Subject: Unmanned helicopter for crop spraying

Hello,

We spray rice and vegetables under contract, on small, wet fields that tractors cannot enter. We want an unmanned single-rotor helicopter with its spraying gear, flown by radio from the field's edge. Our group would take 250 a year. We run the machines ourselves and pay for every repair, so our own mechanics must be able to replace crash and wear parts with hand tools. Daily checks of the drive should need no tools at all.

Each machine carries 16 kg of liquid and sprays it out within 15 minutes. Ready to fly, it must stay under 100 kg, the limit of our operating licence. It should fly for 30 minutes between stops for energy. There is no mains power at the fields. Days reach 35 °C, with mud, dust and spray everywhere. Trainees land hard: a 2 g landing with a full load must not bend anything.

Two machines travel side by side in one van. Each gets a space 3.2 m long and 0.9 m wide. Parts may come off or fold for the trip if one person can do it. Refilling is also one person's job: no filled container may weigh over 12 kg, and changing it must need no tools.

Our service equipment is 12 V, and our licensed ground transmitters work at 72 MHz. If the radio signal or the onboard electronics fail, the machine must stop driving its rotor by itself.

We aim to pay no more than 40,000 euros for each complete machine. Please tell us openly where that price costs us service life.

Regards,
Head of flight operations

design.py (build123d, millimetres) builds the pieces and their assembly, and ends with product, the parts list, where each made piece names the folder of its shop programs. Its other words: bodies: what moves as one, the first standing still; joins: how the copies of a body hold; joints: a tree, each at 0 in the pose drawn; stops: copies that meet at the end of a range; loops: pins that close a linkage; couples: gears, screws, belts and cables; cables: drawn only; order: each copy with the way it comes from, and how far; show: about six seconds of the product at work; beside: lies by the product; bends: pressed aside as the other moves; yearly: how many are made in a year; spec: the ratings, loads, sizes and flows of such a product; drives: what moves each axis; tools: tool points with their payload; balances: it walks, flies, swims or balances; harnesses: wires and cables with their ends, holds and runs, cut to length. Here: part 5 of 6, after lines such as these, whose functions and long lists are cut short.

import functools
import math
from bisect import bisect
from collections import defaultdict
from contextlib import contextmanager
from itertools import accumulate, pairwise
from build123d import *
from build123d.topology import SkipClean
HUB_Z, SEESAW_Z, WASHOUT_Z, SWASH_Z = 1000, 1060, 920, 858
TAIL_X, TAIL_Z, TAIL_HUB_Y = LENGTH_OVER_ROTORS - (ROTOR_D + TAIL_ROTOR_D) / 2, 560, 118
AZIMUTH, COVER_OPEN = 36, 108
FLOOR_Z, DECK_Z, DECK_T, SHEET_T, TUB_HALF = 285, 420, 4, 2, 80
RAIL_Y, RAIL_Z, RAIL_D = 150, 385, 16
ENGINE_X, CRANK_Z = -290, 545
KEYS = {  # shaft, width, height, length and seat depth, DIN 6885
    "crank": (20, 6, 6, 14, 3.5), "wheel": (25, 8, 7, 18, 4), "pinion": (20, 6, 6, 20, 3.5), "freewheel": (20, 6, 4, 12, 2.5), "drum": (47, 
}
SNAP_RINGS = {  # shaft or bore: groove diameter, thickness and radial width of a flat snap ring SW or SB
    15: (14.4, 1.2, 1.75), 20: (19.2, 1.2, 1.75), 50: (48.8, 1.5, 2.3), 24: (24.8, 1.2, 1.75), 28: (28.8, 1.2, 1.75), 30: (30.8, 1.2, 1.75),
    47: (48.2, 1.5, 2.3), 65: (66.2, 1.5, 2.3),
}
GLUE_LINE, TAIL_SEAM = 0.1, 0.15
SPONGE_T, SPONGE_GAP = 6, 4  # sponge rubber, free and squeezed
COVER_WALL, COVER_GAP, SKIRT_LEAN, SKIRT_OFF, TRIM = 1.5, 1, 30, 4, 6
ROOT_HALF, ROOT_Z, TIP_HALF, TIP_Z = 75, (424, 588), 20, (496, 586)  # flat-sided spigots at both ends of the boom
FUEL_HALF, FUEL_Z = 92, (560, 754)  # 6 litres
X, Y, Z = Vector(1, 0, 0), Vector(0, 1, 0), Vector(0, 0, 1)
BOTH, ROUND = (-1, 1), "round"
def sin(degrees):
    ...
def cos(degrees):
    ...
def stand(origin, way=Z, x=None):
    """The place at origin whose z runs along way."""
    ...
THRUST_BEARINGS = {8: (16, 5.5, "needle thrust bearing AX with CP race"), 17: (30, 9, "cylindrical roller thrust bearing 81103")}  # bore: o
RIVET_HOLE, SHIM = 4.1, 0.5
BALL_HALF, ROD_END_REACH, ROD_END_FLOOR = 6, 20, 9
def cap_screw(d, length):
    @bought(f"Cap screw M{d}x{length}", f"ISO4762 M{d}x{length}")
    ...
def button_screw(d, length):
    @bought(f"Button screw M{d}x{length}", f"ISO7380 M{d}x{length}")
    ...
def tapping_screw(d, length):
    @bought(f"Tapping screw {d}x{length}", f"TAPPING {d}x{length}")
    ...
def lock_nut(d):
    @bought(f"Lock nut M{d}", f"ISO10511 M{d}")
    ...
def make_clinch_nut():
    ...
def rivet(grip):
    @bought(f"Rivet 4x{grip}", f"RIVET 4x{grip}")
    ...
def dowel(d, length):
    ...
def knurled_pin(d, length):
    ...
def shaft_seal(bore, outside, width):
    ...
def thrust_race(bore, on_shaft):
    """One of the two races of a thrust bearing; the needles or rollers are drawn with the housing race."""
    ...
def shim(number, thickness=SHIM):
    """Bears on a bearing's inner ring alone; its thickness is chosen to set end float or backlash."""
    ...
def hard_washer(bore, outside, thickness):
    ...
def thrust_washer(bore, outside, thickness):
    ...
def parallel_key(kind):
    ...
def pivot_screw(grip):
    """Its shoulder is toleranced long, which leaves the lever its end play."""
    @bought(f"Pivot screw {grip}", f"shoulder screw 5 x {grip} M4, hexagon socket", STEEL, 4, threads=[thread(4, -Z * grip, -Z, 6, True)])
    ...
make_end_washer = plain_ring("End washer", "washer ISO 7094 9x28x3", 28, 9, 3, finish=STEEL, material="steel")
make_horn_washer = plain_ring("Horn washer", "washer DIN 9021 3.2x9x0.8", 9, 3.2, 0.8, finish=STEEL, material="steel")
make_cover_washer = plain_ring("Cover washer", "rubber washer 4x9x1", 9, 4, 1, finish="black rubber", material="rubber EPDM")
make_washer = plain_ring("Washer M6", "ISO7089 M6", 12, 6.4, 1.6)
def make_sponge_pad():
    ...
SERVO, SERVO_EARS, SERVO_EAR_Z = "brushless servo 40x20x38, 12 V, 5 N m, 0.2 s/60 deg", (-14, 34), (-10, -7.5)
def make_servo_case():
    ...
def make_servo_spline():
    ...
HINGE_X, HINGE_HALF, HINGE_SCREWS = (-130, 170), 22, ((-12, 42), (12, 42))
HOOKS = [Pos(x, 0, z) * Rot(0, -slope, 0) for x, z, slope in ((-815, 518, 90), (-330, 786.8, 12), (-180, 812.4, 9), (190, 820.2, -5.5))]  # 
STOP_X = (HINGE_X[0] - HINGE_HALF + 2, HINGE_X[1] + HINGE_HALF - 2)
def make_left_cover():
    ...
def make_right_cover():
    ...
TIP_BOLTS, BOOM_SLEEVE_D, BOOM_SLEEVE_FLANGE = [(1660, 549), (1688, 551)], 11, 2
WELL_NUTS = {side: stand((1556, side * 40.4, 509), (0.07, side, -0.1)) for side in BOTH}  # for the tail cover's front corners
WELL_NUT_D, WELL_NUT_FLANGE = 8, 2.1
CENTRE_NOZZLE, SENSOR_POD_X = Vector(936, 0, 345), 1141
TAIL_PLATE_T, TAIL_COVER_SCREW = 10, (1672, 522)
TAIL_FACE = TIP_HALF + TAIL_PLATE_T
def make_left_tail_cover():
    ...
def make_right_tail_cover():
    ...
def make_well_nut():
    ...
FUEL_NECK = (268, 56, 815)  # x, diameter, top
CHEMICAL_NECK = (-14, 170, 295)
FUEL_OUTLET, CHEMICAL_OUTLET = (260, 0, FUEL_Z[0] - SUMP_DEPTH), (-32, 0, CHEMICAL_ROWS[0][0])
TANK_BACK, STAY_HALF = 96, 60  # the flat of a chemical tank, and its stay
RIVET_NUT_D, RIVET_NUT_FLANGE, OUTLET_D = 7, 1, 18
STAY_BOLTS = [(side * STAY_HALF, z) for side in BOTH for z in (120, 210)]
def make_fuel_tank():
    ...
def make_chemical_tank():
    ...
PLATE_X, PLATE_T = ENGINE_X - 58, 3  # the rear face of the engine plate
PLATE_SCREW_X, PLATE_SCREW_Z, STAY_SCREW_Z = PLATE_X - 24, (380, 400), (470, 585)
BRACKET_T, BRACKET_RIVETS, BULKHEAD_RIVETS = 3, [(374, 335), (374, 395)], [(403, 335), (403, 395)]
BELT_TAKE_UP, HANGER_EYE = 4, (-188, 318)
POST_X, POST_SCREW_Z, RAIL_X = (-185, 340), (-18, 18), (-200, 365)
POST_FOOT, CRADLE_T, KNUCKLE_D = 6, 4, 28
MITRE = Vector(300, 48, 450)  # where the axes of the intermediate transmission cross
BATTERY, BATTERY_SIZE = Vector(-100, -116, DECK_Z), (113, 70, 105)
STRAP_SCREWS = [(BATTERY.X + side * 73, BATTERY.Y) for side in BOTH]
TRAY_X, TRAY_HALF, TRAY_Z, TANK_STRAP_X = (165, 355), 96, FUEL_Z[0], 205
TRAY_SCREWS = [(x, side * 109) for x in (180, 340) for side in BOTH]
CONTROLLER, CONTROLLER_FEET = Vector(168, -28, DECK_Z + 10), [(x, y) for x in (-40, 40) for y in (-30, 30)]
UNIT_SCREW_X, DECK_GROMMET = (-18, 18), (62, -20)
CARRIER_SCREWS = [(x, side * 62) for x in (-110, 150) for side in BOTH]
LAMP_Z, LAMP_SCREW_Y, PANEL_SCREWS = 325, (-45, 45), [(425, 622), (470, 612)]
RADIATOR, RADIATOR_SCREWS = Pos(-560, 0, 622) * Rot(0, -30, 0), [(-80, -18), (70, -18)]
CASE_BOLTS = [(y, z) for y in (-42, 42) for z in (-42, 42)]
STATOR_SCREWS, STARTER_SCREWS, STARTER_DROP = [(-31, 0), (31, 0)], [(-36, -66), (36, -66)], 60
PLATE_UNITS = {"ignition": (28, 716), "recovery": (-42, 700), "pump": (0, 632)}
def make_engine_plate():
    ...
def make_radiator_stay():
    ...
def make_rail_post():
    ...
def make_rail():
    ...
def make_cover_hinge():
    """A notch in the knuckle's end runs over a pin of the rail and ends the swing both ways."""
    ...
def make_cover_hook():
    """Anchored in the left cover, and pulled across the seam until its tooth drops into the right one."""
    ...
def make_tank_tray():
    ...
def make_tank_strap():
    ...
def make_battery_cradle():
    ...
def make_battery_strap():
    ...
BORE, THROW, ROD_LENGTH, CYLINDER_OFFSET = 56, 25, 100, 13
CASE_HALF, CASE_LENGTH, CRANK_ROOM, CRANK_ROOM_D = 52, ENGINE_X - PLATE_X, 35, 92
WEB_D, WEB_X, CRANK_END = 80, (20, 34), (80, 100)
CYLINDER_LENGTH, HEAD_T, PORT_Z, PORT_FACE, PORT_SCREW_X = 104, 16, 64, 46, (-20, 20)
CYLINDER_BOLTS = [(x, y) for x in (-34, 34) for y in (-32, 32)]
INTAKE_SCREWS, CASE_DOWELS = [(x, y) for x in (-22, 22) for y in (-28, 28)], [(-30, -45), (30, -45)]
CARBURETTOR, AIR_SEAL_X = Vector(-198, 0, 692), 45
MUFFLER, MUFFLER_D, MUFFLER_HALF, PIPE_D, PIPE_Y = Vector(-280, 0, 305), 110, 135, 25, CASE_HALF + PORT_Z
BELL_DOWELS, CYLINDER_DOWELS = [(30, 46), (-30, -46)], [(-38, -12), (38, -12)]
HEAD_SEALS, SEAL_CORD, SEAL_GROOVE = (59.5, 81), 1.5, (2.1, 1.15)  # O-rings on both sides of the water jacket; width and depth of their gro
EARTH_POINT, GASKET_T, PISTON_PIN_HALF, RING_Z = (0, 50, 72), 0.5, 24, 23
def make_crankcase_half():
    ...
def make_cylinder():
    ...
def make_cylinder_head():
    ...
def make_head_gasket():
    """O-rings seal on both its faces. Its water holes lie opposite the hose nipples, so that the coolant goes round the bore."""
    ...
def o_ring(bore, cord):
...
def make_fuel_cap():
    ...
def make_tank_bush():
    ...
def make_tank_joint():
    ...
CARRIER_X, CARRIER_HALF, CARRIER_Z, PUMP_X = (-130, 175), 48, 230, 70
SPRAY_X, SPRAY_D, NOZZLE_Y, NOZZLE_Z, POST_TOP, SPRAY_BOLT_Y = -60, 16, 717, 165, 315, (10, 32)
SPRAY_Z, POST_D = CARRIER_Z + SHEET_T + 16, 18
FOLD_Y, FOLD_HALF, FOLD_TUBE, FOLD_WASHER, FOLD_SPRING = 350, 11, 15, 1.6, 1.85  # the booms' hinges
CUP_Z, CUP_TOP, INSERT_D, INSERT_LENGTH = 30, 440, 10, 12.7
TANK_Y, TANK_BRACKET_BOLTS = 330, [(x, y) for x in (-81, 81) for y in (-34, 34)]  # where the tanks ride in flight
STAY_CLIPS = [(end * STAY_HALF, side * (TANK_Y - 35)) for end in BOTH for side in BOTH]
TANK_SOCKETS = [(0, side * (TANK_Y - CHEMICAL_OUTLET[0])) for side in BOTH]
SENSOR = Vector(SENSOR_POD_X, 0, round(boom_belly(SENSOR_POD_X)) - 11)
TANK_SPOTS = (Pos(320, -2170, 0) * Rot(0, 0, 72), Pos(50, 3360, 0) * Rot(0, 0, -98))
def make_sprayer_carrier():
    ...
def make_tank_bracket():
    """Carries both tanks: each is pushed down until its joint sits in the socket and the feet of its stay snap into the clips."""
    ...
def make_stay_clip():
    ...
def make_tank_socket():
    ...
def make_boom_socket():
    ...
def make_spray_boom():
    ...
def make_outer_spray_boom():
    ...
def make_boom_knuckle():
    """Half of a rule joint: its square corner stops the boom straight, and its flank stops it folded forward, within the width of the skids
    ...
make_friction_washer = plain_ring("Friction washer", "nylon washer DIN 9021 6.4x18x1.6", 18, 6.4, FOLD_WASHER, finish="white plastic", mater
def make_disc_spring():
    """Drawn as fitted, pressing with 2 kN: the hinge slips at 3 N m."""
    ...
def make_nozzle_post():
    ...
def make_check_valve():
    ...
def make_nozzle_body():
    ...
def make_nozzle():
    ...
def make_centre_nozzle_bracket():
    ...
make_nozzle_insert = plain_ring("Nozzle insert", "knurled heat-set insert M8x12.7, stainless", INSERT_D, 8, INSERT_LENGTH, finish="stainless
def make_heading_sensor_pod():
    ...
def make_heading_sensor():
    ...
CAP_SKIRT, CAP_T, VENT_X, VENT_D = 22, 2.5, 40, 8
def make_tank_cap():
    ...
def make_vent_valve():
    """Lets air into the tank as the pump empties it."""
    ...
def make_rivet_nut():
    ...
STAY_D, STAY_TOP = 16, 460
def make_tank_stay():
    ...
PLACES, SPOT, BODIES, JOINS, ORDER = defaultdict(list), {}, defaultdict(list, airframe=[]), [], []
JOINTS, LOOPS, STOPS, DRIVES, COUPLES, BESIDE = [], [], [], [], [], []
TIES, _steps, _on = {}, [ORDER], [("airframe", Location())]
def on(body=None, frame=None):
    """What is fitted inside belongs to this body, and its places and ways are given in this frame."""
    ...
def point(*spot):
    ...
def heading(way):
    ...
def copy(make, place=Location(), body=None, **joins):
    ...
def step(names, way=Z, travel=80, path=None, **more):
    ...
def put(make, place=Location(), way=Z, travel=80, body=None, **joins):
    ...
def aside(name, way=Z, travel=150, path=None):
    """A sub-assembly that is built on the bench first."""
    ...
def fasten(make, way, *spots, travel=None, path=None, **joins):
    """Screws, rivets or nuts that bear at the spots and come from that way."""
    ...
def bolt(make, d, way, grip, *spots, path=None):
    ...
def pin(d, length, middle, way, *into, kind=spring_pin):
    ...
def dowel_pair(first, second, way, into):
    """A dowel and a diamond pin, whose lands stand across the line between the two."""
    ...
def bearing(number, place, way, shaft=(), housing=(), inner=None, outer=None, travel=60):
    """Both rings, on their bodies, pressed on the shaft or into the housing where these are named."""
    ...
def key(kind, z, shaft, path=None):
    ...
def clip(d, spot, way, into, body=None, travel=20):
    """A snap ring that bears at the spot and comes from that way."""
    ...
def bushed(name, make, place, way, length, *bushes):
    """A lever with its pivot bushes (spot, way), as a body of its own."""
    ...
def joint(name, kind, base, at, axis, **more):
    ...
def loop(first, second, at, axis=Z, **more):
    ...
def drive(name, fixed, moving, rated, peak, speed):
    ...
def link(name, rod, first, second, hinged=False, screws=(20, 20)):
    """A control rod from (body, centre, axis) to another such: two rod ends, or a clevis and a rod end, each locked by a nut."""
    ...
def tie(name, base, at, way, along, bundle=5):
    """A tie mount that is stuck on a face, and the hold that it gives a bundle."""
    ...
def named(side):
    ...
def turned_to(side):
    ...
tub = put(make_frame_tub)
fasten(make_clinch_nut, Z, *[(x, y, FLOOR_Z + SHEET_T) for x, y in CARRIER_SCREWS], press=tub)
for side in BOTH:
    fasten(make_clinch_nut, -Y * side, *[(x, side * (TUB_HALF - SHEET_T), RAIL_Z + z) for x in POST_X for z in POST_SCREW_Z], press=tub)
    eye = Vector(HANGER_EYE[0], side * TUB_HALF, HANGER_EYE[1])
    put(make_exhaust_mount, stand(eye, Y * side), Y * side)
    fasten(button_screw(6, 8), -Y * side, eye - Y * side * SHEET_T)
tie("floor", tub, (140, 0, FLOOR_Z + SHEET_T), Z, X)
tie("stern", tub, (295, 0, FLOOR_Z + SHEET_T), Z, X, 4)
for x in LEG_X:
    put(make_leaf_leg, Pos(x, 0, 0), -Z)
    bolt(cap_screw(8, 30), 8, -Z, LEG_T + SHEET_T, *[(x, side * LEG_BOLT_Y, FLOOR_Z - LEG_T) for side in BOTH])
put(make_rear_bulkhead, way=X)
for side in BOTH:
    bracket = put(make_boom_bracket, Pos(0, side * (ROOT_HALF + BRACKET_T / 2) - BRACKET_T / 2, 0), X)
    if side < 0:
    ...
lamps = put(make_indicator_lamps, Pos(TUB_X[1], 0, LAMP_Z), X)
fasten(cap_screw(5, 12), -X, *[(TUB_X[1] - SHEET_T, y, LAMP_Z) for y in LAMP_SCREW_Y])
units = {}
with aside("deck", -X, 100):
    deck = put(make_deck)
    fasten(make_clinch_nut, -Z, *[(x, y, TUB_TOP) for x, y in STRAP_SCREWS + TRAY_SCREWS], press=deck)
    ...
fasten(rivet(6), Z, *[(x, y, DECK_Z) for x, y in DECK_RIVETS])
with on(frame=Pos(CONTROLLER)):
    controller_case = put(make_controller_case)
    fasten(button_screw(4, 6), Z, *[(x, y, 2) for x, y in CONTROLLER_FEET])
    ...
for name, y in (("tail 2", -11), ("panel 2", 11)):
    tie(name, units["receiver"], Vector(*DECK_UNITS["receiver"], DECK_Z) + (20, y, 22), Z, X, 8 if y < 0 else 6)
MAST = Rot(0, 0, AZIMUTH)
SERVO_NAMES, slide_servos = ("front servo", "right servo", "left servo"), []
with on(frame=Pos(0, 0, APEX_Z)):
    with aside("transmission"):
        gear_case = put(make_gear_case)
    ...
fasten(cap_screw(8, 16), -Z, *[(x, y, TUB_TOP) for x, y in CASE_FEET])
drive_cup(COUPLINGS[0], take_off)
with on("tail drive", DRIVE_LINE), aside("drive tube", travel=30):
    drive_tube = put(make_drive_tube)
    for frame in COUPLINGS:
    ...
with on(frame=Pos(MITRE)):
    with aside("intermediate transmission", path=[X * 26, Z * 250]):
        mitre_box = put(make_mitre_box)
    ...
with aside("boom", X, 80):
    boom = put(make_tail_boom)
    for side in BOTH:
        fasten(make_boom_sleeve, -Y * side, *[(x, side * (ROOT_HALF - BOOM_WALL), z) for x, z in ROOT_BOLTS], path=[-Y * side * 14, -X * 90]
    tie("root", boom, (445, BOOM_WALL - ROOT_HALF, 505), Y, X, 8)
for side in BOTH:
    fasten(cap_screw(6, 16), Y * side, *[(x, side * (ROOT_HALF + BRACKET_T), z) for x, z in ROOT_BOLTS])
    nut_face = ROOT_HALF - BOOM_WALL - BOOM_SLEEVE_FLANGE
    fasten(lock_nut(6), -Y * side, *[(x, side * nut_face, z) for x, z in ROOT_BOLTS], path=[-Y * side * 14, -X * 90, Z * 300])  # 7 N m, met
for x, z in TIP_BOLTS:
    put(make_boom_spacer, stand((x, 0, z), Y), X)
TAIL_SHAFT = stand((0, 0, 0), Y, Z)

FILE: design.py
with on(frame=TAIL):
    with aside("tail case", Y):
        right_plate = put(make_right_tail_plate)
        put(make_bellcrank_post, way=Y)
        fasten(button_screw(4, 16), -Y, *[(x, TIP_HALF, z) for x, z in BELLCRANK_SCREWS])
        pin(4, 55, (RING_GUIDE[0], TIP_HALF + 27.5, RING_GUIDE[1]), Y, right_plate, kind=knurled_pin)
        tail_bearing = bearing(6001, stand((0, TIP_HALF, 0), Y), -Y, housing=right_plate, inner="tail rotor")
        tail_block = put(make_tail_block, way=-Y)
        fasten(button_screw(4, 16), Y, *[(x, TAIL_FACE, z) for x, z in BLOCK_SCREWS])
        with on("tail rotor", TAIL * TAIL_SHAFT), aside("tail shaft", -Z):
            tail_shaft = put(make_tail_shaft, press=tail_bearing[0])
            tail_pulley = put(make_tail_pulley, way=-Z)
            put(make_pulley_flange, travel=140, press=tail_pulley)
            pin(4, 24, (0, 0, PULLEY_PIN), X, tail_shaft, tail_pulley)
    with on(frame=Location()):
        belt = step([copy(make_tail_belt)], in_place="threaded")[0]
    with aside("left tail plate", -Y):
        left_plate = put(make_left_tail_plate)
        bearing(6001, stand((0, -TIP_HALF, 0), -Y), Y, housing=left_plate, inner="tail rotor")
    fasten(cap_screw(5, 60), -Y, *[(x - TAIL_X, -TAIL_FACE, z - TAIL_Z) for x, z in TIP_BOLTS])
    put(make_aerial_block, way=-Y)
    fasten(button_screw(4, 20), -Y, *[(x, -TAIL_FACE - 3, z) for x, z in BLOCK_SCREWS])
    guard = put(make_guard_leg, GUARD, Plane(GUARD).z_dir, glue=tail_block)
    put(make_guard_hook, GUARD, Plane(GUARD).z_dir, glue=guard)

    # Rudder servo and pitch slider
    horn_at = Vector(RUDDER_SERVO[0], TAIL_FACE - SERVO_EAR_Z[0], RUDDER_SERVO[1])
    rudder_servo = step([copy(make_servo_case, stand(horn_at, Y)), copy(make_servo_spline, stand(horn_at, Y), "rudder")], Y)
    fasten(cap_screw(3, 10), Y, *[horn_at + (x, SERVO_EAR_Z[1], 0) for x in SERVO_EARS])
    with on("rudder"):
        put(make_servo_horn, stand(horn_at, Y), Y, press=rudder_servo[1])
        put(make_horn_washer, stand(horn_at + Y * 6, Y), Y, 20)
        fasten(cap_screw(3, 6), Y, horn_at + Y * 6.8)
    with aside("pitch slider", Y):
        pitch_ring = put(make_pitch_ring, Pos(0, PITCH_RING_Y, 0), body="pitch ring")
        with on("pitch ring"):
            pin(4, 14, (0, PITCH_RING_Y, -19.5), -Z, pitch_ring, kind=knurled_pin)
        with on("tail slider", TAIL_ROTOR):
            slider_bearing = bearing(6802, Pos(0, 0, SLIDER_BEARING_Z[0]), Z, housing=pitch_ring, outer="pitch ring")
            clip(24, Z * SLIDER_BEARING_Z[1], Z, pitch_ring, "pitch ring")
            with aside("pitch sleeve", -Z, 40):
                sleeve = put(make_pitch_sleeve, press=slider_bearing[0])
                put(make_pitch_spider, press=sleeve)
                put(make_pitch_spacer)
            clip(15, Z * SLIDER_BEARING_Z[1], Z, sleeve)
    bushed("bellcrank", make_bellcrank, Pos(BELLCRANK), -Z, 8, ((0, 0, 0), -Z))
    fasten(pivot_screw(8), -Z, BELLCRANK - Z * 8, travel=16)
    joint("rudder", "hinge", "airframe", horn_at, Y, range=[-14, 14])
    joint("bellcrank", "hinge", "airframe", BELLCRANK, Z)
    joint("pitch ring", "slide", "airframe", (0, PITCH_RING_Y, 0), Y)
    joint("tail rotor", "hinge", "airframe", (0, 0, 0), Y)
    joint("tail slider", "slide", "tail rotor", (0, PITCH_RING_Y, 0), Y)
    link("rudder rod", make_rudder_rod, ("rudder", horn_at + (0, 6 + BALL_HALF, HORN), Y), ("bellcrank", BELLCRANK - (0, BELLCRANK_ARM, 7.9 + BALL_HALF), -Z), screws=(16, 16))
    loop("bellcrank", "pitch ring", (0, PITCH_RING_Y, BELLCRANK.Z - 4), type="slot", along=heading(X))
    loop("pitch ring", "tail slider", (0, PITCH_RING_Y, 0), Y)
    drive("rudder", *rudder_servo, 2.5, 5, 300)  # the blades ask 1.3 N m in the hover and 2.9 N m at full pitch

# Tail rotor
with on("tail rotor", TAIL_ROTOR):
    tail_hub = put(make_tail_hub, stand((0, 0, 0), X), -Z)
    pin(4, 20, (0, 0, 0), Y, tail_hub, tail_shaft)
for number, side in enumerate((1, -1), 1):
    holder, arm = f"tail blade {number}", f"tail link {number}"
    with on(holder, TAIL_ROTOR * turned_to(side) * Rot(-TAIL_PITCH, 0, 0)):
        with aside(holder, X, 60):
            grip = put(make_tail_holder)
            bearing(688, stand((TAIL_GRIP_X, 0, 0), X), -X, housing=grip, inner="tail rotor")
        race = stand(X * TAIL_THRUST_X, X)
        step([copy(thrust_race(8, False), race, press=grip), copy(thrust_race(8, True), race * Pos(0, 0, THRUST_BEARINGS[8][1] / 2), "tail rotor")], X)
        put(shim(688), stand((29, 0, 0), X), X, 50, "tail rotor")
        bearing(688, stand((29 + SHIM, 0, 0), X), X, housing=grip, inner="tail rotor")
        with on("tail rotor"):
            fasten(hard_washer(6, 10, 2), X, X * TAIL_JOURNAL_END, travel=45)
            fasten(make_steel_lock_nut, X, X * (TAIL_JOURNAL_END + 2), travel=45)
        put(make_tail_blade, way=X)
        fasten(make_tail_blade_bolt, -Z, (TAIL_BOLT_X, 0, -11), travel=35)
        fasten(make_washer, Z, (TAIL_BOLT_X, 0, 11))
        fasten(make_steel_lock_nut, Z, (TAIL_BOLT_X, 0, 12.6))
        bushed(arm, make_tail_link, Rot(TAIL_PITCH, 0, 0) * stand((TAIL_GRIP_X, -TAIL_ARM, 0), -X, Z), -Y, 3, *[((x, 0, 3), -Z) for x in (0, TAIL_LINK)])
        fasten(pivot_screw(3), -X, TAIL_ARM_EYE - X * 3)
        joint(holder, "hinge", "tail rotor", (TAIL_GRIP_X, 0, 0), X)
        loop(arm, holder, TAIL_ARM_EYE, X)
    with on("tail slider", TAIL_ROTOR * turned_to(side)):
        fasten(pivot_screw(3), -X, (TAIL_GRIP_X - 3, -TAIL_ARM, TAIL_LINK))
        joint(arm, "hinge", "tail slider", (TAIL_GRIP_X, -TAIL_ARM, TAIL_LINK), X)

# Swashplate
with on("swash ring", Pos(0, 0, SWASH_Z)):
    with aside("swashplate", travel=220):
        upper_ring = put(make_upper_swash_ring, MAST)
        _, swash_ball = step([copy(make_swash_socket, press=upper_ring), copy(make_swash_ball, body="swash ball")])
        clip(47, Z * SOCKET_HALF, Z, upper_ring)
        put(make_swash_sleeve, body="swash ball", press=swash_ball)
        with on("swashplate"), aside("lower swash ring", -Z, 40):
            lower_ring = put(make_lower_swash_ring)
            bearing(3810, Pos(0, 0, SWASH_BEARING_Z[0]), Z, upper_ring, lower_ring, "swash ring")
            clip(65, Z * SWASH_BEARING_Z[1], Z, lower_ring)
        clip(50, Z * SWASH_BEARING_Z[0], -Z, upper_ring)
    joint("main rotor", "hinge", "airframe", (0, 0, 0), -Z)
    joint("swash ball", "slide", "main rotor", (0, 0, 0), Z)
    joint("swash ring", "ball", "swash ball", (0, 0, 0), Z)
    joint("swashplate", "hinge", "swash ring", (0, 0, 0), Z)
for name, angle in zip(SERVO_NAMES, SERVO_ANGLES):
    with on(frame=Rot(0, 0, angle)):
        hinged, eye = name == SERVO_NAMES[0], Vector(SERVO_R, 0, SERVO_DECK_Z + SERVO_EYE)
        foot = (name, eye, Y) if hinged else (name, eye + X * (6 + BALL_HALF), X)
        link(f"{name} link", make_short_rod, foot, ("swashplate", (LOWER_ARM + BALL_HALF, 0, SWASH_Z - LOWER_DROP), X), hinged)

# Rotor head
with on("washout", MAST * Pos(0, 0, WASHOUT_Z)):
    with aside("washout slider", travel=130):
        put(make_slider_bush, Pos(0, 0, -12.5), press=put(make_washout_slider))
    joint("washout", "slide", "main rotor", (0, 0, 0), Z)
HEAD, TEETER = MAST * Pos(0, 0, HUB_Z), Vector(0, 0, TEETER_Z - HUB_Z)
with on("main rotor", HEAD):
    with aside("hub"):
        hub = put(make_hub)
        pin(4, 65, (*GUIDE_PIN, HUB_FOOT - HUB_Z + 12 - 32.5), -Z, hub, kind=knurled_pin)
        dampers = [put(make_teeter_damper, turned_to(side) * Pos(HUB_HALF, 0, -14.5), X * side, glue=hub) for side in BOTH]
        for side in BOTH:
            fasten(thrust_washer(10, 20, 1), Y * side, TEETER + Y * side * HUB_HALF, glue=hub)
    bolt(cap_screw(8, 50), 8, X, 2 * HUB_HALF, (HUB_HALF, 0, HUB_BOLT_Z - HUB_Z))
    with on("teeter"), aside("yoke"):
        yoke = put(make_yoke)
        for side in BOTH:
            put(make_teeter_bush, stand(TEETER + Y * side * (HUB_HALF + TEETER_GAP), Y * side), Y * side, press=yoke)
        spindles = [put(make_spindle, stand((0, 0, 0), X * side), X * side) for side in BOTH]
    fasten(make_teeter_bolt, Y, TEETER + Y * (YOKE_HALF + 0.1), travel=75)
    fasten(make_teeter_washer, -Y, TEETER - Y * (YOKE_HALF + 0.3))
    fasten(lock_nut(8), -Y, TEETER + Y * (YOKE_HALF + 0.1 - 60))
    joint("teeter", "hinge", "main rotor", TEETER, Y, range=[-6, 6], holds_by="load")  # fully laden it hovers 3 degrees nose up
with on("seesaw", MAST * Pos(0, 0, SEESAW_Z)):
    seesaw = put(make_seesaw)
    for side in BOTH:
        with on("main rotor"):
            fasten(shim(686, 3), X * side, X * side * HUB_HALF, travel=16)
            bearing(686, stand(X * side * (HUB_HALF + 3), X * side), X * side, housing=seesaw, outer="seesaw")
            fasten(shim(686), X * side, X * side * (HUB_HALF + 8))
            fasten(cap_screw(6, 16), X * side, X * side * (HUB_HALF + 8 + SHIM))
        bearing(688, stand((0, side * (SEESAW_HALF - 5), 0), Y * side), Y * side, housing=seesaw, inner="stabiliser")
    stabiliser_bar = put(make_stabiliser_bar, way=Y, travel=500, body="stabiliser")
    joint("seesaw", "hinge", "main rotor", (0, 0, 0), X, range=[-15, 15], holds_by="load", after=dict.fromkeys(("teeter", *SERVO_NAMES), 0))
    joint("stabiliser", "hinge", "seesaw", (0, 0, 0), Y)

for number, side in enumerate((1, -1), 1):
    holder, mixer, arm, half = f"blade {number}", f"mixer {number}", f"washout arm {number}", MAST * turned_to(side)
    feathered = Pos(0, 0, HUB_Z) * Rot(-COLLECTIVE, 0, 0)
    with on("stabiliser", half * Pos(0, 0, SEESAW_Z)):
        lever = put(make_paddle_lever, Pos(0, -SEESAW_HALF, 0), -Y, 420)
        pin(3, 16, (0, -SEESAW_HALF - 6, 0), Z, lever, stabiliser_bar)
        put(lock_nut(8), stand((0, -PADDLE_Y[0], 0), Y), -Y)
        put(make_paddle, Rot(0, 0, -90), -Y)
    with on(holder, half * feathered):
        put(thrust_washer(24, 36, 1.5), stand(X * COLLAR_X, X), X, 90, "teeter")
        with aside(holder, X, 90):
            grip = put(make_blade_holder, stand((0, 0, 0), X, -Z))
            put(make_holder_bearing, stand(X * NEEDLE_X[0], X), -X, press=grip)
        step([copy(thrust_race(17, False), stand(X * THRUST_X, X), press=grip), copy(thrust_race(17, True), stand(X * (THRUST_X + 4.5), X), "teeter")], X, 110)
        with on("teeter", half * Pos(0, 0, HUB_Z)):
            fasten(hard_washer(17, 28, 3), X, X * (THRUST_X + 9), travel=100)
            fasten(shim("NA4903"), X, X * (THRUST_X + 12), travel=100)
            bearing("NA4903", stand(X * JOURNAL_END, -X), X, housing=grip, outer=holder, travel=100)
            clip(30, X * JOURNAL_END, X, grip, holder, 90)
            fasten(hard_washer(12, 22, 3), X, X * JOURNAL_END, travel=90)
            fasten(make_castle_nut, X, X * NUT_X, travel=90)
            pin(3, 18, X * NUT_PIN_X, Y, spindles[side > 0])
        put(make_pitch_arm, way=-Y)
        fasten(cap_screw(5, 16), -Y, *[(x, -ARM_FACE - 9, 0) for x in ARM_SCREW_X])
        pivot = Vector(MIXER_PIVOT, -MIXER_Y, MIXER_DROP)
        with on(frame=half * feathered * stand(pivot, -Y)):  # the screw clamps both inner rings and their shims to the arm
            back, front = MIXER_HUB
            put(shim(686))
            with aside(mixer, travel=30):
                lever = put(make_mixer_lever, body=mixer)
                bearing(686, Pos(0, 0, back), -Z, housing=lever, outer=mixer)
                put(shim(686, 1), Pos(0, 0, back + 5))
                bearing(686, Pos(0, 0, front - 5), Z, housing=lever, outer=mixer)
            put(shim(686), Pos(0, 0, front))
            fasten(cap_screw(6, 20), Z, Z * (front + SHIM))
        joint(holder, "hinge", "teeter", (HOLDER_X[0], 0, 0), X)
        joint(mixer, "hinge", holder, pivot, Y)
    with on("washout", half):
        bushed(arm, make_washout_arm, Pos(0, 0, WASHOUT_Z), -Y, 8, (-Y * (WASHOUT_HALF + 8), Y))
        fasten(pivot_screw(8), -Y, (0, -WASHOUT_HALF - 8, WASHOUT_Z), travel=16)
        joint(arm, "hinge", "washout", (0, -WASHOUT_HALF, WASHOUT_Z), Y)
        inner_ball, outer_ball = ((feathered * Pos(x, -MIXER_Y - y - BALL_HALF, MIXER_DROP)).position for x, y in zip((0, MIXER_LENGTH), MIXER_SEATS))
        outward = -Plane(feathered).y_dir
        link(f"washout link {number}", make_short_rod, (arm, (WASHOUT_REACH, 0, WASHOUT_Z), Y), ("swash ring", (WASHOUT_REACH, 0, SWASH_Z), X), hinged=True)
        lever_ball = (-PADDLE_LEVER, -SEESAW_HALF - 10 - BALL_HALF, SEESAW_Z)
        link(f"paddle rod {number}", make_long_rod, (arm, (-PADDLE_LEVER, -WASHOUT_HALF - 7.9 - BALL_HALF, WASHOUT_Z), -Y), ("stabiliser", lever_ball, -Y))
        link(f"pitch rod {number}", make_long_rod, ("swash ring", (0, -WASHOUT_REACH, SWASH_Z), -Y), (mixer, inner_ball, outward))
        link(f"mixer rod {number}", make_short_rod, (mixer, outer_ball, outward), ("seesaw", (MIXER_LENGTH, -MIXER_Y - 10 - BALL_HALF, SEESAW_Z), -Y))

# Engine and clutch
ENGINE, PIN_Y = Pos(ENGINE_X, 0, CRANK_Z), math.sqrt(ROD_LENGTH**2 - THROW**2)
HEAD_Z = CYLINDER_LENGTH + GASKET_T
cranks, cases, pistons, cylinders, spark_plugs, nipples = {}, {}, {}, {}, {}, {}
with on("engine", ENGINE):  # clutch and freewheel are engaged, as in flight: crank, drum and input shaft turn as one
    clip(20, X * (FREEWHEEL_X[1] + SNAP_RINGS[20][1]), -X, input_shaft, travel=90)
    key("freewheel", ENGINE_X + sum(FREEWHEEL_X) / 2, input_shaft, [X * 6, -Z * 90])
    with aside("clutch drum", -X), on(frame=ENGINE * stand((0, 0, 0), X, Z)):
        drum = put(make_clutch_drum)
        freewheel = put(make_freewheel, press=drum)
        put(parallel_key("drum"), Pos(KEYS["drum"][0] / 2 - KEYS["drum"][-1], 0, sum(FREEWHEEL_X) / 2), travel=30)
        clip(47, Z * FREEWHEEL_X[1], Z, drum)
    clip(20, X * FREEWHEEL_X[0], -X, input_shaft, travel=90)
with on(frame=ENGINE):
    dowel_pair(*[(CASE_LENGTH, y, z) for y, z in BELL_DOWELS], -X, housing)
    with aside("engine", -X, 200):
        with on("engine"):
            web = put(make_middle_web, stand((0, 0, 0), X, Z))
        for side in BOTH:
            rod, crank, big_end = f"{named(side)} rod", stand((0, 0, 0), X * side, Z * side), Vector(CYLINDER_OFFSET, 0, THROW) * side
            small_end = Vector(CYLINDER_OFFSET, PIN_Y, 0) * side
            crank_pin = put(make_crank_pin, crank * Pos(THROW, 0, 0), X * side, body="engine", press=web)
            with on(rod):  # the crank webs and the piston's bosses keep the cages in the eyes
                put(make_connecting_rod, stand(big_end, X, small_end - big_end), X * side)
                put(make_big_end, stand(big_end - X * BIG_END[1] / 2, X), X * side)
                put(make_small_end, stand(small_end - X * SMALL_END[1] / 2, X), X * side)
            cranks[side] = put(make_crank_half, crank, X * side, body="engine", press=crank_pin)
            joint(rod, "hinge", "engine", big_end, X)
            joint(f"{named(side)} piston", "slide", "airframe", small_end, Y * side)
            loop(rod, f"{named(side)} piston", small_end, X)
        for side in BOTH:
            with aside(f"crankcase {named(side)}", X * side):
                case = cases[side] = put(make_crankcase_half, turned_to(side))
                bearing("6205 C3", stand((side * CRANK_ROOM, 0, 0), X * side), -X * side, cranks[side], case, "engine")
                put(shaft_seal(25, 40, 7), stand((side * (CASE_LENGTH - 7), 0, 0), X * side), X * side, press=case)
                pin(4, 16, (0, *CASE_DOWELS[side > 0]), -X * side, case, kind=dowel)
        for side in BOTH:
            with on(frame=ENGINE * stand(Vector(CYLINDER_OFFSET, CASE_HALF, 0) * side, Y * side, -X * side)):
                with on(f"{named(side)} piston"):
                    with aside(f"{named(side)} piston"):
                        pistons[side] = put(make_piston, Pos(0, 0, PIN_Y - CASE_HALF))
                        put(make_piston_ring, Pos(0, 0, PIN_Y - CASE_HALF + RING_Z + 0.05), snap=pistons[side])
                        pin(2, 8, (0, BORE / 2 - 4.5, PIN_Y - CASE_HALF + RING_Z + 0.8), Y, pistons[side])
                    put(make_piston_pin, stand((-PISTON_PIN_HALF, 0, PIN_Y - CASE_HALF), X), X, press=pistons[side])
                    for way in (X, -X):
                        fasten(make_piston_pin_plug, way, way * PISTON_PIN_HALF + Z * (PIN_Y - CASE_HALF))
                for x, y in CYLINDER_DOWELS:
                    pin(4, 16, (x, y, 0), Z, cases[side if x < 0 else -side], kind=dowel)
                cylinders[side] = put(make_cylinder, travel=100)
                step([copy(o_ring(d, SEAL_CORD), Pos(0, 0, CYLINDER_LENGTH - SEAL_GROOVE[1] / 2)) for d in HEAD_SEALS])
                put(make_head_gasket, Pos(0, 0, CYLINDER_LENGTH))
                step([copy(o_ring(d, SEAL_CORD), Pos(0, 0, HEAD_Z + SEAL_GROOVE[1] / 2)) for d in HEAD_SEALS])
                put(make_cylinder_head, Pos(0, 0, HEAD_Z))
                fasten(cap_screw(6, 130), Z, *[(x, y, HEAD_Z + HEAD_T) for x, y in CYLINDER_BOLTS])
                spark_plugs[side] = put(make_spark_plug, Pos(0, 0, HEAD_Z + 23))
                nipples[side] = [put(make_hose_nipple, stand((0, 50, z), Y), Y) for z in (86, HEAD_Z + HEAD_T / 2)]
                fasten(button_screw(4, 8), Y, EARTH_POINT)
        with on("engine"):
            key("crank", sum(CRANK_END) / 2, cranks[1])
            put(make_clutch_rotor, stand((0, 0, 0), X, Z), X)
            put(make_end_washer, stand((CRANK_END[1], 0, 0), X), X)
            fasten(button_screw(8, 16), X, (CRANK_END[1] + 3, 0, 0))
    with on(frame=Location()), aside("engine plate", -X, 80):
        engine_plate = put(make_engine_plate)
        for side in BOTH:
            fasten(make_clinch_nut, -Y * side, *[(PLATE_SCREW_X, side * (TUB_HALF - SHEET_T - PLATE_T), z) for z in PLATE_SCREW_Z + STAY_SCREW_Z], press=engine_plate)
        for name, y, z, bundle in (("plate", 57, 478, 9), ("top", 55, 612, 6)):
            tie(name, engine_plate, (PLATE_X - PLATE_T, y, z), -X, Z, bundle)
    fasten(cap_screw(6, 130), -X, *[(-CASE_LENGTH - PLATE_T, y, z) for y, z in CASE_BOLTS])
    stator = put(make_generator_stator, stand((-CASE_LENGTH - PLATE_T, 0, 0), -X), -X)
    fasten(button_screw(4, 22), -X, *[(-CASE_LENGTH - PLATE_T - 13, y, z) for y, z in STATOR_SCREWS])
    with on("engine"):
        key("crank", sum(CRANK_END) / 2, cranks[-1])
        with aside("flywheel", -X):
            flywheel = put(make_flywheel, stand((0, 0, 0), -X, -Z))
            put(make_magnet_ring, stand((-CRANK_END[0], 0, 0), X), X, glue=flywheel)
        put(make_end_washer, stand((-CRANK_END[1], 0, 0), -X), -X)
        fasten(button_screw(8, 16), -X, (-CRANK_END[1] - 3, 0, 0))  # thread-locked; the key takes the torque
    starter = put(make_starter, Pos(-CASE_LENGTH - PLATE_T, 0, -STARTER_DROP), -Z, 30)
    fasten(cap_screw(6, 16), X, *[(-CASE_LENGTH, y, z) for y, z in STARTER_SCREWS])
    joint("engine", "hinge", "airframe", (0, 0, 0), X)
joint("layshaft", "hinge", "airframe", (SPLIT_X, 0, APEX_Z), X)
joint("tail drive", "hinge", "airframe", MITRE, X)
joint("cross shaft", "hinge", "airframe", MITRE, Y)
drive("main rotor", cylinders[1], cranks[1], 165, 175, 5100)  # 23 N m at 6,300 rpm, 24.5 N m at most, through 7.41 : 1
COUPLES += [
    {"follows": "layshaft", "drive": "main rotor", "ratio": -CROWN_TEETH / PINION_TEETH, "between": [bevel_pinion, crown_wheel]},
    {"follows": "engine", "drive": "layshaft", "ratio": -WHEEL_TEETH / INPUT_TEETH, "between": [input_shaft, spur_wheel]},
    {"follows": "tail drive", "drive": "layshaft", "ratio": -WHEEL_TEETH / TAKE_OFF_TEETH, "between": [take_off, spur_wheel]},
    {"follows": "cross shaft", "drive": "tail drive", "ratio": 1, "between": [mitre_out, mitre_in]},
    {"follows": "tail rotor", "drive": "cross shaft", "between": [tail_pulley, drive_pulley], "belt": belt},
    {"follows": "idler", "drive": "cross shaft", "between": [idler, drive_pulley], "belt": belt},
]
for side in BOTH:
    fasten(cap_screw(5, 10), Y * side, *[(PLATE_SCREW_X, side * TUB_HALF, z) for z in PLATE_SCREW_Z])

# Exhaust
END_FACE, PIPE_FACE = MUFFLER_HALF + END_DEPTH + MUFFLER_T, PIPE_Y + PIPE_D / 2
END_SHIELDS = {side: stand(MUFFLER + Y * side * (END_FACE + SHIELD_GAP), -Y * side) for side in BOTH}
END_FEET = {side: [(END_SHIELDS[side] * Pos(x, y, SHIELD_GAP)).position for x, y in END_STUDS] for side in BOTH}
PIPE_FEET = {side: [Vector(x, side * PIPE_FACE, z) for x, z in pipe_studs(side)] for side in BOTH}
with aside("exhaust", path=[-Z * 12, -X * 400]):
    shell = put(make_muffler_shell, Pos(MUFFLER))
    put(make_tailpipe, Pos(MUFFLER), -Z, weld=shell)  # TIG seams throughout
    for side, make_pipe in zip(BOTH, (make_left_exhaust_pipe, make_right_exhaust_pipe)):
        put(make_muffler_baffle, stand(MUFFLER + Y * side * BAFFLE_Y, -Y * side), Y * side, weld=shell)
        muffler_end = put(make_muffler_end, stand(MUFFLER + Y * side * (END_FACE - MUFFLER_T), -Y * side), Y * side, weld=shell)
        put(make_muffler_hanger, Pos(MUFFLER + Y * side * (TUB_HALF + MOUNT_LENGTH + HANGER_T / 2)), X, weld=shell)
        pipe = put(make_pipe, Pos(0, side * PIPE_Y, 0), -X, weld=shell)
        port = Pos(ENGINE_X + side * CYLINDER_OFFSET, side * PIPE_Y, FLANGE_Z)
        put(make_exhaust_flange, port, weld=pipe)
        for feet, base in ((END_FEET, muffler_end), (PIPE_FEET, pipe)):
            fasten(make_shield_stud, Y * side, *feet[side], weld=base)  # held in a jig
        put(make_exhaust_gasket, port)
for side in BOTH:
    fasten(cap_screw(5, 16), -Z, *[(ENGINE_X + side * CYLINDER_OFFSET + x, side * PIPE_Y, FLANGE_Z - 4) for x in PORT_SCREW_X])
    fasten(button_screw(6, 8), Y * side, (HANGER_EYE[0], side * (TUB_HALF + MOUNT_LENGTH + HANGER_T), HANGER_EYE[1]))
for side, make_shield in zip(BOTH, (make_left_pipe_shield, make_right_pipe_shield)):
    for make, place, feet in ((make_shield, Pos(0, side * (PIPE_FACE + SHIELD_GAP), 0), PIPE_FEET), (make_muffler_shield, END_SHIELDS[side], END_FEET)):
        put(make, place, Y * side)
        fasten(make_shield_nut, Y * side, *[foot + Y * side * (SHIELD_GAP + SHIELD_T) for foot in feet[side]])

# Intake
air_box = step([copy(make_air_cleaner_box)], path=[Z * 30, -X * 120, Z * 150])[0]
fasten(cap_screw(5, 10), Z, *[(x, y, AIR_BOX_FOOT + MOULD_WALL) for x, y in AIR_BOX_SCREWS])
step([copy(make_air_filter, Pos(0, side * FILTER_Y, 0)) for side in BOTH], travel=115)
put(make_air_cleaner_lid, Pos(0, 0, AIR_BOX_Z[1]), travel=30)
fasten(tapping_screw(2.9, 9.5), Z, *[(x, y, AIR_BOX_Z[1] + SHEET_T) for x, y in AIR_LID_SCREWS])
for side in BOTH:
    port = (AIR_PORT[0], side * (AIR_BOX_HALF - (AIR_BOX_Z[1] - AIR_PORT[1]) * sin(DRAFT)), AIR_PORT[1])
    with on(frame=stand(port, (0, side * cos(DRAFT), -sin(DRAFT)), Vector(sin(SNORKEL_LEAN), 0, -cos(SNORKEL_LEAN)))):
        snorkel = put(make_snorkel, Pos(0, 0, SHEET_T + GLUE_LINE), glue=put(make_snorkel_back, glue=air_box))
        put(make_snorkel_collar, Pos(SNORKEL_LENGTH, 0, SHEET_T + GLUE_LINE + SNORKEL_TOP), press=snorkel)
put(make_reed_valve, Pos(INTAKE - Z * 6))
with aside("intake", path=[-X * 12, Z * 200]):
    manifold = put(make_intake_manifold, Pos(INTAKE))
    carburettor, butterfly = step([copy(make_carburettor, Pos(CARBURETTOR), press=manifold), copy(make_butterfly, Pos(CARBURETTOR), "throttle")], X)
    put(make_air_seal, stand(CARBURETTOR + X * (AIR_SEAL_X + 2.5), X), X)
    with on(frame=stand(CARBURETTOR + Y * THROTTLE_SERVO_Y, Y, -Z)), aside("throttle servo", -Z, 40):
        with on(frame=Pos(INTAKE)):
            put(make_throttle_bracket)
        throttle_servo = step([copy(make_servo_case), copy(make_servo_spline, body="throttle", press=butterfly)], -Z)
        bolt(cap_screw(3, 10), 3, -Z, SERVO_EAR_Z[1] - SERVO_EAR_Z[0] + SHEET_T, *[(x, 0, SERVO_EAR_Z[0]) for x in SERVO_EARS])
        joint("throttle", "hinge", "airframe", (0, 0, 0), Z, range=[0, 75])
        drive("throttle", *throttle_servo, 2.5, 5, 300)
fasten(cap_screw(5, 20), Z, *[INTAKE + (x, y, INTAKE_FLANGE + SHEET_T * (y < 0)) for x, y in INTAKE_SCREWS])

# Ignition and cooling
for name, make, side in (("ignition", make_ignition_unit, 1), ("recovery", make_recovery_tank, 1), ("pump", make_coolant_pump, -1)):
    with on(frame=stand((PLATE_X - PLATE_T * (side < 0), *PLATE_UNITS[name]), X * side, Y * side)):
        units[name] = put(make, way=Y if side > 0 else Z)
        fasten(button_screw(4, 10), -Z, *[(x, 0, -PLATE_T) for x in UNIT_SCREW_X])
for side in BOTH:
    put(make_radiator_stay, Pos(0, side * (TUB_HALF - SHEET_T / 2) - SHEET_T / 2, 0), -X)
    fasten(button_screw(5, 8), Y * side, *[(PLATE_SCREW_X, side * TUB_HALF, z) for z in STAY_SCREW_Z])
with on(frame=RADIATOR):
    radiator = put(make_radiator)
    put(make_nose_scoop)
    for side in BOTH:
        fasten(button_screw(5, 12), Y * side, *[(u, side * (TUB_HALF + 2.68), w) for u, w in RADIATOR_SCREWS])

# Battery and panel
put(make_battery_cradle, Pos(BATTERY), -Y)
battery = step([copy(make_battery, Pos(BATTERY))], path=[Z * 8, -Y * 100])[0]
with on(frame=Pos(BATTERY)), aside("battery strap", path=[Z * 8, -Y * 100]):
    battery_strap = put(make_battery_strap)
    put(make_sponge_pad, stand(Z * (BATTERY_SIZE[2] + SPONGE_GAP), -Z), -Z, glue=battery_strap)
fasten(button_screw(5, 12), Z, *[(x, y, DECK_Z + CRADLE_T + 1) for x, y in STRAP_SCREWS])
with on(frame=PANEL), aside("panel"):
    panel_bracket = put(make_panel_bracket)
    pod = put(make_panel_pod)
    switches = step([copy(make_toggle_switch, Pos(x, y, PANEL_FACE)) for x, y in PANEL_SWITCHES], -Z, 25)
    starter_button = put(make_starter_button, Pos(*PANEL_BUTTON, PANEL_FACE), -Z, 25)
    fasten(make_panel_nut, Z, *[(x, y, PANEL_FACE) for x, y in (*PANEL_SWITCHES, PANEL_BUTTON)], travel=25)
    panel_lamps = step([copy(make_panel_lamp, Pos(x, y, PANEL_FACE - PANEL_T - 1), glue=panel_bracket) for x, y in PANEL_LAMPS], -Z, 25)
    hour_meter = put(make_hour_meter, Pos(*PANEL_METER, PANEL_FACE), snap=pod)
for side in BOTH:
    bolt(button_screw(4, 10), 4, Y * side, BRACKET_T + PANEL_SHEET, *[(x, side * (ROOT_HALF + BRACKET_T + PANEL_SHEET), z) for x, z in PANEL_SCREWS])

# Controller lid, once all its plugs are in, and fuel tank
with on(frame=Pos(CONTROLLER)):
    put(make_controller_gasket, Pos(0, 0, CASE_HEIGHT), travel=20)
    put(make_controller_lid, Pos(0, 0, LID_Z), travel=20)
    fasten(tapping_screw(2.9, 9.5), Z, *[(x, y, LID_Z + SHEET_T) for x, y in LID_SCREWS])
with aside("tank tray"):
    tray = put(make_tank_tray)
    for side in BOTH:
        fasten(make_clinch_nut, -Y * side, (TANK_STRAP_X, side * (TRAY_HALF - SHEET_T), TRAY_Z - 22), press=tray)
fasten(cap_screw(5, 10), Z, *[(x, y, DECK_Z + SHEET_T) for x, y in TRAY_SCREWS])
with aside("fuel tank", path=[Z * 50, -Y * 250]):
    fuel_tank = put(make_fuel_tank)
    fuel_joint = put(make_tank_joint, Pos(FUEL_OUTLET), -Z, press=put(make_tank_bush, Pos(FUEL_OUTLET), -Z, snap=fuel_tank))
    put(make_fuel_cap, Pos(FUEL_NECK[0], 0, FUEL_NECK[2]), snap=fuel_tank)
with aside("tank strap", travel=230):
    tank_strap = put(make_tank_strap, Pos(TANK_STRAP_X, 0, 0))
    put(make_sponge_pad, stand((TANK_STRAP_X, 0, FUEL_Z[1] + SPONGE_GAP), -Z, Y), -Z, glue=tank_strap)
for side in BOTH:
    fasten(button_screw(5, 8), Y * side, (TANK_STRAP_X, side * (TRAY_HALF + 1), TRAY_Z - 22))

# Tail cover and aerials
for place in WELL_NUTS.values():
    put(make_well_nut, place, Plane(place).z_dir, 15, press=boom)
left_tail_cover = put(make_left_tail_cover, way=-Y)
right_tail_cover = copy(make_right_tail_cover, glue=left_tail_cover)  # one bonded cover: with four screws out it springs off upward
step([right_tail_cover], path=[Y * 12, Z * 200])
for side in BOTH:
    dimple = stand((TAIL_COVER_SCREW[0], side * TAIL_FACE, TAIL_COVER_SCREW[1]), Y * side)
    for place, length in ((dimple, 10), (WELL_NUTS[side] * Pos(0, 0, WELL_NUT_FLANGE), 16)):
        for make, z in ((make_cover_washer, COVER_WALL), (button_screw(4, length), COVER_WALL + 1)):
            put(make, place * Pos(0, 0, z), Plane(place).z_dir, 40)
aerials = {}
for name, way in zip(("forward", "upright"), AERIAL_WAYS[::-1]):
    with on(frame=TAIL * stand(AERIAL_FOOT + way * 24, way)):
        aerial = aerials[name] = put(make_aerial, travel=15)
        put(make_dust_boot, travel=AERIAL_LENGTH + 10, press=aerial)
        put(make_aerial_tip, Pos(0, 0, AERIAL_LENGTH), travel=25, press=aerial)

# Side covers on their rails
for side, make_cover in zip(BOTH, (make_left_cover, make_right_cover)):
    name, line = f"{named(side)} cover", Vector(0, side * RAIL_Y, RAIL_Z)
    with aside(name, Y * side, 500):
        rail = put(make_rail, Pos(line))
        with on(name, Pos(line) * Rot(-side * COVER_OPEN, 0, 0)):
            hinge_places = [Pos(x, 0, 0) * turned_to(-side) * Rot(SKIRT_LEAN, 0, 0) for x in HINGE_X]
            hinges = [put(make_cover_hinge, place, X * x, 250) for x, place in zip(HINGE_X, hinge_places)]
            cover = put(make_cover, Pos(-line), Z, 60, glue=hinges)
            fasten(rivet(7.5), -Plane(hinge_places[0]).y_dir, *[(place * Pos(u, -SKIRT_OFF - 6, v)).position for place in hinge_places for u, v in HINGE_SCREWS])
            for place in HOOKS if side < 0 else ():
                put(make_cover_hook, Pos(-line) * place, Plane(place).z_dir, 15, snap=cover)
        stop_pins = [pin(4, 20, line + (x, -side * 3, 0), -Y * side, rail) for x in STOP_X]
        for x in POST_X:
            post = put(make_rail_post, Pos(line + X * x) * turned_to(-side), X * x, 40)
            pin(4, 24, line + X * x, Z, post, rail)
    fasten(cap_screw(5, 12), Y * side, *[(x, side * (TUB_HALF + POST_FOOT), RAIL_Z + z) for x in POST_X for z in POST_SCREW_Z])
    joint(name, "hinge", "airframe", line, X * side, range=[0, COVER_OPEN], holds_by="hand")  # open it lies on its stops; shut, the hooks hold it
    STOPS += [{"joint": name, "at": at, "between": [hinges[0], stop_pins[0]]} for at in (0, COVER_OPEN)]

# Sprayer
SPRAY_FRAMES = {side: stand((SPRAY_X, 0, SPRAY_Z), Z * side) for side in BOTH}
check_valves, spray_booms, outer_booms, knuckles, tank_sockets = {}, {}, {}, {}, {}

with aside("sprayer", path=[-Z * 100, Y * 1500]):
    put(make_sprayer_carrier)
    with on(frame=Pos(PUMP_X, 0, CARRIER_Z)):
        tank_bracket = put(make_tank_bracket, way=-Z)
        bolt(button_screw(5, 12), 5, Z, 2 * SHEET_T, *[(x, y, SHEET_T) for x, y in TANK_BRACKET_BOLTS])
        for side, (x, y) in zip(BOTH, TANK_SOCKETS):
            tank_sockets[side] = put(make_tank_socket, Pos(x, y, 0) * turned_to(side))
        step([copy(make_stay_clip, Pos(x, y, 0)) for x, y in STAY_CLIPS])
        fasten(button_screw(5, 8), -Z, *[(x, y, -SHEET_T) for x, y in STAY_CLIPS + TANK_SOCKETS])
    spray_pump = put(make_spray_pump, Pos(PUMP_X, 0, CARRIER_Z + SHEET_T))
    fasten(cap_screw(4, 10), -Z, *[(PUMP_X + x, 0, CARRIER_Z) for x in UNIT_SCREW_X])
    put(make_boom_socket, Pos(SPRAY_X, 0, SPRAY_Z))
    for side in BOTH:
        with on(frame=SPRAY_FRAMES[side]), aside(f"{named(side)} spray boom", Y, 80):
            spray_booms[side] = put(make_spray_boom)
            knuckles[side] = put(make_boom_knuckle, Pos(0, FOLD_Y, 0), Y, weld=spray_booms[side])  # TIG fillet
        boom_nuts = bolt(cap_screw(5, 40), 5, -Z, SPRAY_Z + 12 - CARRIER_Z, *[(SPRAY_X, side * y, CARRIER_Z) for y in SPRAY_BOLT_Y])
    for side in BOTH:
        name, fold = f"{named(side)} outer boom", Vector(SPRAY_X, side * FOLD_Y, SPRAY_Z)
        friction_washer = put(make_friction_washer, Pos(fold - Z * FOLD_WASHER / 2), Z * side, 10)
        with on(name), aside(name, Y * side, 60):
            with on(frame=SPRAY_FRAMES[side]):
                outer_booms[side] = put(make_outer_spray_boom)
                knuckle = put(make_boom_knuckle, Pos(0, FOLD_Y, 0) * Rot(180, 0, 0), -Y, weld=outer_booms[side])  # TIG fillets
            put(make_nozzle_post, Pos(SPRAY_X, side * NOZZLE_Y, SPRAY_Z), Y * side, weld=outer_booms[side])
            check_valves[side] = put(make_check_valve, Pos(SPRAY_X, side * NOZZLE_Y, POST_TOP) * Rot(0, 0, -90))
        fasten(button_screw(6, 35), Z, fold + Z * FOLD_HALF)
        fasten(make_disc_spring, -Z, fold - Z * FOLD_HALF, travel=15)
        fasten(lock_nut(6), -Z, fold - Z * (FOLD_HALF + FOLD_SPRING))
        joint(name, "hinge", "airframe", fold, Z * side, range=[0, 90], holds_by=[friction_washer, knuckle], after={f"{named(side)} cover": COVER_OPEN})
        STOPS += [{"joint": name, "at": at, "between": [knuckle, knuckles[side]]} for at in (0, 90)]
for x, y in CARRIER_SCREWS:
    fasten(button_screw(5, 8), -Z, (x, y, FLOOR_Z - SHEET_T), path=[-Z * 14, X * 40, -Z * 200] if x > 0 else None)
for side in BOTH:
    put(make_nozzle, stand((SPRAY_X, side * NOZZLE_Y, NOZZLE_Z), -Z), -Z, body=f"{named(side)} outer boom")
with aside("centre nozzle", -Z, 80):
    put(make_nozzle_insert, Pos(CENTRE_NOZZLE + Z * CUP_Z), -Z, press=put(make_centre_nozzle_bracket, glue=boom))
    nozzle_body = put(make_nozzle_body, Pos(CENTRE_NOZZLE), -Z)
put(make_nozzle, stand(CENTRE_NOZZLE, -Z), -Z)
with aside("heading sensor", -Z, 40):
    sensor_pod = put(make_heading_sensor_pod, glue=boom)
    heading_sensor = put(make_heading_sensor, Pos(SENSOR), glue=sensor_pod)

# Main blades
for number, side in enumerate((1, -1), 1):
    with on(f"blade {number}", HEAD * turned_to(side) * Rot(-COLLECTIVE, 0, 0)):
        with aside(f"main blade {number}", X):
            main_blade = put(make_main_blade)
            put(make_nose_weight, Pos(SPAR_SLOT[1] - 2.5, SPAR_SLOT[2] + NOSE_WEIGHT[1] / 2, 0), Y, glue=main_blade)
            put(make_blade_core, way=Y, glue=main_blade)
            for up in BOTH:
                put(make_root_plate, Pos(BLADE_BOLT_X, 0, up * (FORK_GAP - ROOT_PLATE_T) / 2), Z * up, glue=main_blade)
            put(make_root_bush, Pos(BLADE_BOLT_X, 0, 0), glue=main_blade)
        fasten(make_blade_bolt, Z, (BLADE_BOLT_X, 0, HOLDER_FLAT), travel=65)
        fasten(make_blade_washer, -Z, (BLADE_BOLT_X, 0, -HOLDER_FLAT), travel=20)
        fasten(lock_nut(10), -Z, (BLADE_BOLT_X, 0, -HOLDER_FLAT - BLADE_WASHER_T), travel=20)

for side, spot in zip(BOTH, TANK_SPOTS):
    with on(frame=spot), aside(f"{named(side)} tank"):
        vessel = put(make_chemical_tank)
        bush = put(make_tank_bush, Pos(CHEMICAL_OUTLET), -Z, snap=vessel)
        BESIDE += [vessel, bush, put(make_tank_joint, Pos(CHEMICAL_OUTLET), -Z, press=bush)]
        BESIDE += fasten(make_rivet_nut, X, *[(TANK_BACK, y, z) for y, z in STAY_BOLTS], travel=20, crimp=vessel)
        BESIDE += [put(make_tank_stay, Pos(RIVET_NUT_FLANGE, 0, 0), X, 120)]
        BESIDE += fasten(button_screw(5, 25), X, *[(TANK_BACK + RIVET_NUT_FLANGE + STAY_D, y, z) for y, z in STAY_BOLTS])
        tank_cap = put(make_tank_cap, Pos(CHEMICAL_NECK[0], 0, CHEMICAL_NECK[2]), snap=vessel)
        BESIDE += [tank_cap, put(make_vent_valve, Pos(CHEMICAL_NECK[0] + VENT_X, 0, CHEMICAL_NECK[2]), snap=tank_cap)]


# ---------------------------------------------------------------- wiring and hoses

# Rails: 12 V 13 A from battery and generator through the junction box's fuses and main relay; 5 V 0.1 A and 3.3 V 0.02 A from the board.
# Fuses: battery 40 A, generator 15 A, controller 15 A (6.7 A steady, 12.7 A peak), ignition 3 A, coolant and fuel pumps 3 A.
# Regulator and controller each have two pairs of pins at the junction box.
# On the board each servo, the panel, the spray pump and the lamps have a fuse of their own, so a fault in one leaves the others alive.
# Starter, 30 A: starter relay, whose coil the panel button earths; Starter harness.
# Ignition 1.3 A, coolant pump 1.7 A and fuel pump 0.5 A: main relay, whose coil the main switch earths; Engine harness.
# The stator's pickup fires the ignition, which gives the speed to J7. The stop switch earths it, and so does relay K1 unless the processor
# holds it open: the radio's stop command, its fail-safe or a dead controller stops the engine.
# Slide servos 0.8 A each (2.5 A peak), throttle servo 0.3 A: their own drivers, pulses from J2; Servos harness.
# Rudder servo 1 A (2 A peak) and heading sensor: J3; Tail harness. Receiver: J5; Radio harness.
# Spray pump 2 A, nozzle selector 0.3 A and indicator lamps 0.5 A: Q1 to Q4 through J4; Belly harness. Switches, lamps and hour meter: J6; Panel harness.


def socket(reference):
    return {"board": controller, "ref": reference, "keyed": "by its number of ways, or its colour"}


def end(piece, at, out, by="lead", **more):
    """An end on a piece, given in the piece's own coordinates."""
    with on(frame=SPOT[piece]):
        return {"on": piece, "by": by, "at": point(at), "out": heading(out), **{k: heading(v) if k == "row" else v for k, v in more.items()}}


def breakout(at, along):
    return {"at": point(at), "along": heading(along)}


def steps_of(steps, within=()):
    """For each copy and group: its place in the order, and the step that brings it into the product."""
    found = {}
    for k, entry in enumerate(steps):
        if "group" in entry:
            found |= steps_of(entry["steps"], within or (k + 1, "@" + entry["group"]))
        found |= {name: within or (k, name) for name in entry.get("put", ())}
    return found


FITTED = steps_of(ORDER)


def harness(name, ends, runs, wires=(), cables=(), cover=None, after=None, **holds):
    """Ends and ties on what comes after the harness are closed as soon as that is in place."""
    holds |= {stop: TIES[stop] for run in runs for stop in run if isinstance(stop, str) and stop in TIES}
    runs = [[point(*stop) if isinstance(stop, list) else stop for stop in run] for run in runs]
    runs = [{"via": run, "cover": cover} if cover else run for run in runs]
    for stop in (*ends.values(), *holds.values()) if after else ():
        piece = stop.get("on") or stop.get("tie") or stop.get("board")
        if piece and FITTED[piece][0] > FITTED[after][0]:
            stop.setdefault("after", FITTED[piece][1])
        elif piece and FITTED[piece][0] < FITTED[after][0] and FITTED[after][1] != after:
            stop.setdefault("after", FITTED[after][1])
    return {"name": name, "ends": ends, "holds": holds, "runs": runs, "wires": list(wires), "cables": list(cables), **({"after": after} if after else {})}


def line_of_hose(name, kind, d, inlet, outlet, *run, **holds):
    ends = {"in": end(*inlet, "fitting"), "out": end(*outlet, "fitting")}
    return harness(name, ends, [["in", *run, "out"]], cables=[{"kind": kind, "d": d, "from": "in", "to": "out"}], **holds)


def taped(piece, at, along):
    return {"by": "tape", "on": piece, **breakout(at, along)}


def colour(net):
    return "red" if net[0] == "+" else "black" if net == "GND" else "yellow"


def strands(nets, first, pin, second, size, amps):
    """Wires from a row of pins to the pins of a unit."""
    return [[net, f"{first}.{pin + k}", f"{second}.{k + 1}", f"{size} {colour(net)}", amps] for k, net in enumerate(nets)]


def from_board(reference, pin, count, to, amps):
    return strands(SOCKETS[reference][-1][pin - 1 : pin - 1 + count], reference, pin, to, "AWG22", amps)


def cable(nets, first, pin, second, size, d, amps, sort="flex cable", to_pin=1):
    """A jacketed cable from a row of pins to the pins of a unit."""
    cores = [[net, str(pin + k), str(to_pin + k), colour(net), amps] for k, net in enumerate(nets)]
    return {"kind": f"{len(nets)}x{size} {sort}", "d": d, "from": first, "to": second, "cores": cores}


def board_cable(reference, pin, count, *rest):
    return cable(SOCKETS[reference][-1][pin - 1 : pin - 1 + count], reference, pin, *rest)


PANEL_ENDS = {
    "main": end(switches[0], (0, 0, -18), -Z, "solder", row=X, pitch=5),
    "start": end(starter_button, (0, 0, -18), -Z, "solder", row=X, pitch=5),
    "stop": end(switches[1], (0, 0, -18), -Z, "solder", row=X, pitch=5),
    **{f"led{k}": end(lamp, (0, 0, -4), -Z, "solder", row=X, pitch=2.5) for k, lamp in enumerate(panel_lamps, 1)},
}
HARNESSES = [
    harness(
        "Battery",
        {
            "plus": end(battery, (-44, -22, BATTERY_SIZE[2] + 4), -X, "ring M5"),
            "minus": end(battery, (44, -22, BATTERY_SIZE[2] + 4), -X - Y / 2, "ring M5"),
            "box": end(units["relay"], (0, -22, 20), -Y, "XT90", row=X),
        },
        [["plus", 67, "fork"], ["minus", 168, [-110, -156, 532], [-178, -152, 527], "fork"], ["fork", 66, "box"]],
        [["BATTERY", "plus.1", "box.1", "6 mm2 flex red", 30], ["GND", "minus.1", "box.2", "6 mm2 flex black", 30]],
        fork=breakout((-200, -136, 488), -Z),
    ),
    harness(
        "Starter",
        {"box": end(units["relay"], (-28, -8, 10), -X, "XT90", row=Y), "motor": end(starter, (-75, 0, -28), -Z, row=Y, pitch=6)},
        [["box", 41, "starter", 180, [-350, -34, 433], [-400, -10, 424], "motor"]],
        strands(("+STARTER", "GND"), "box", 1, "motor", "6 mm2 flex", 30),
        after="@deck",
    ),
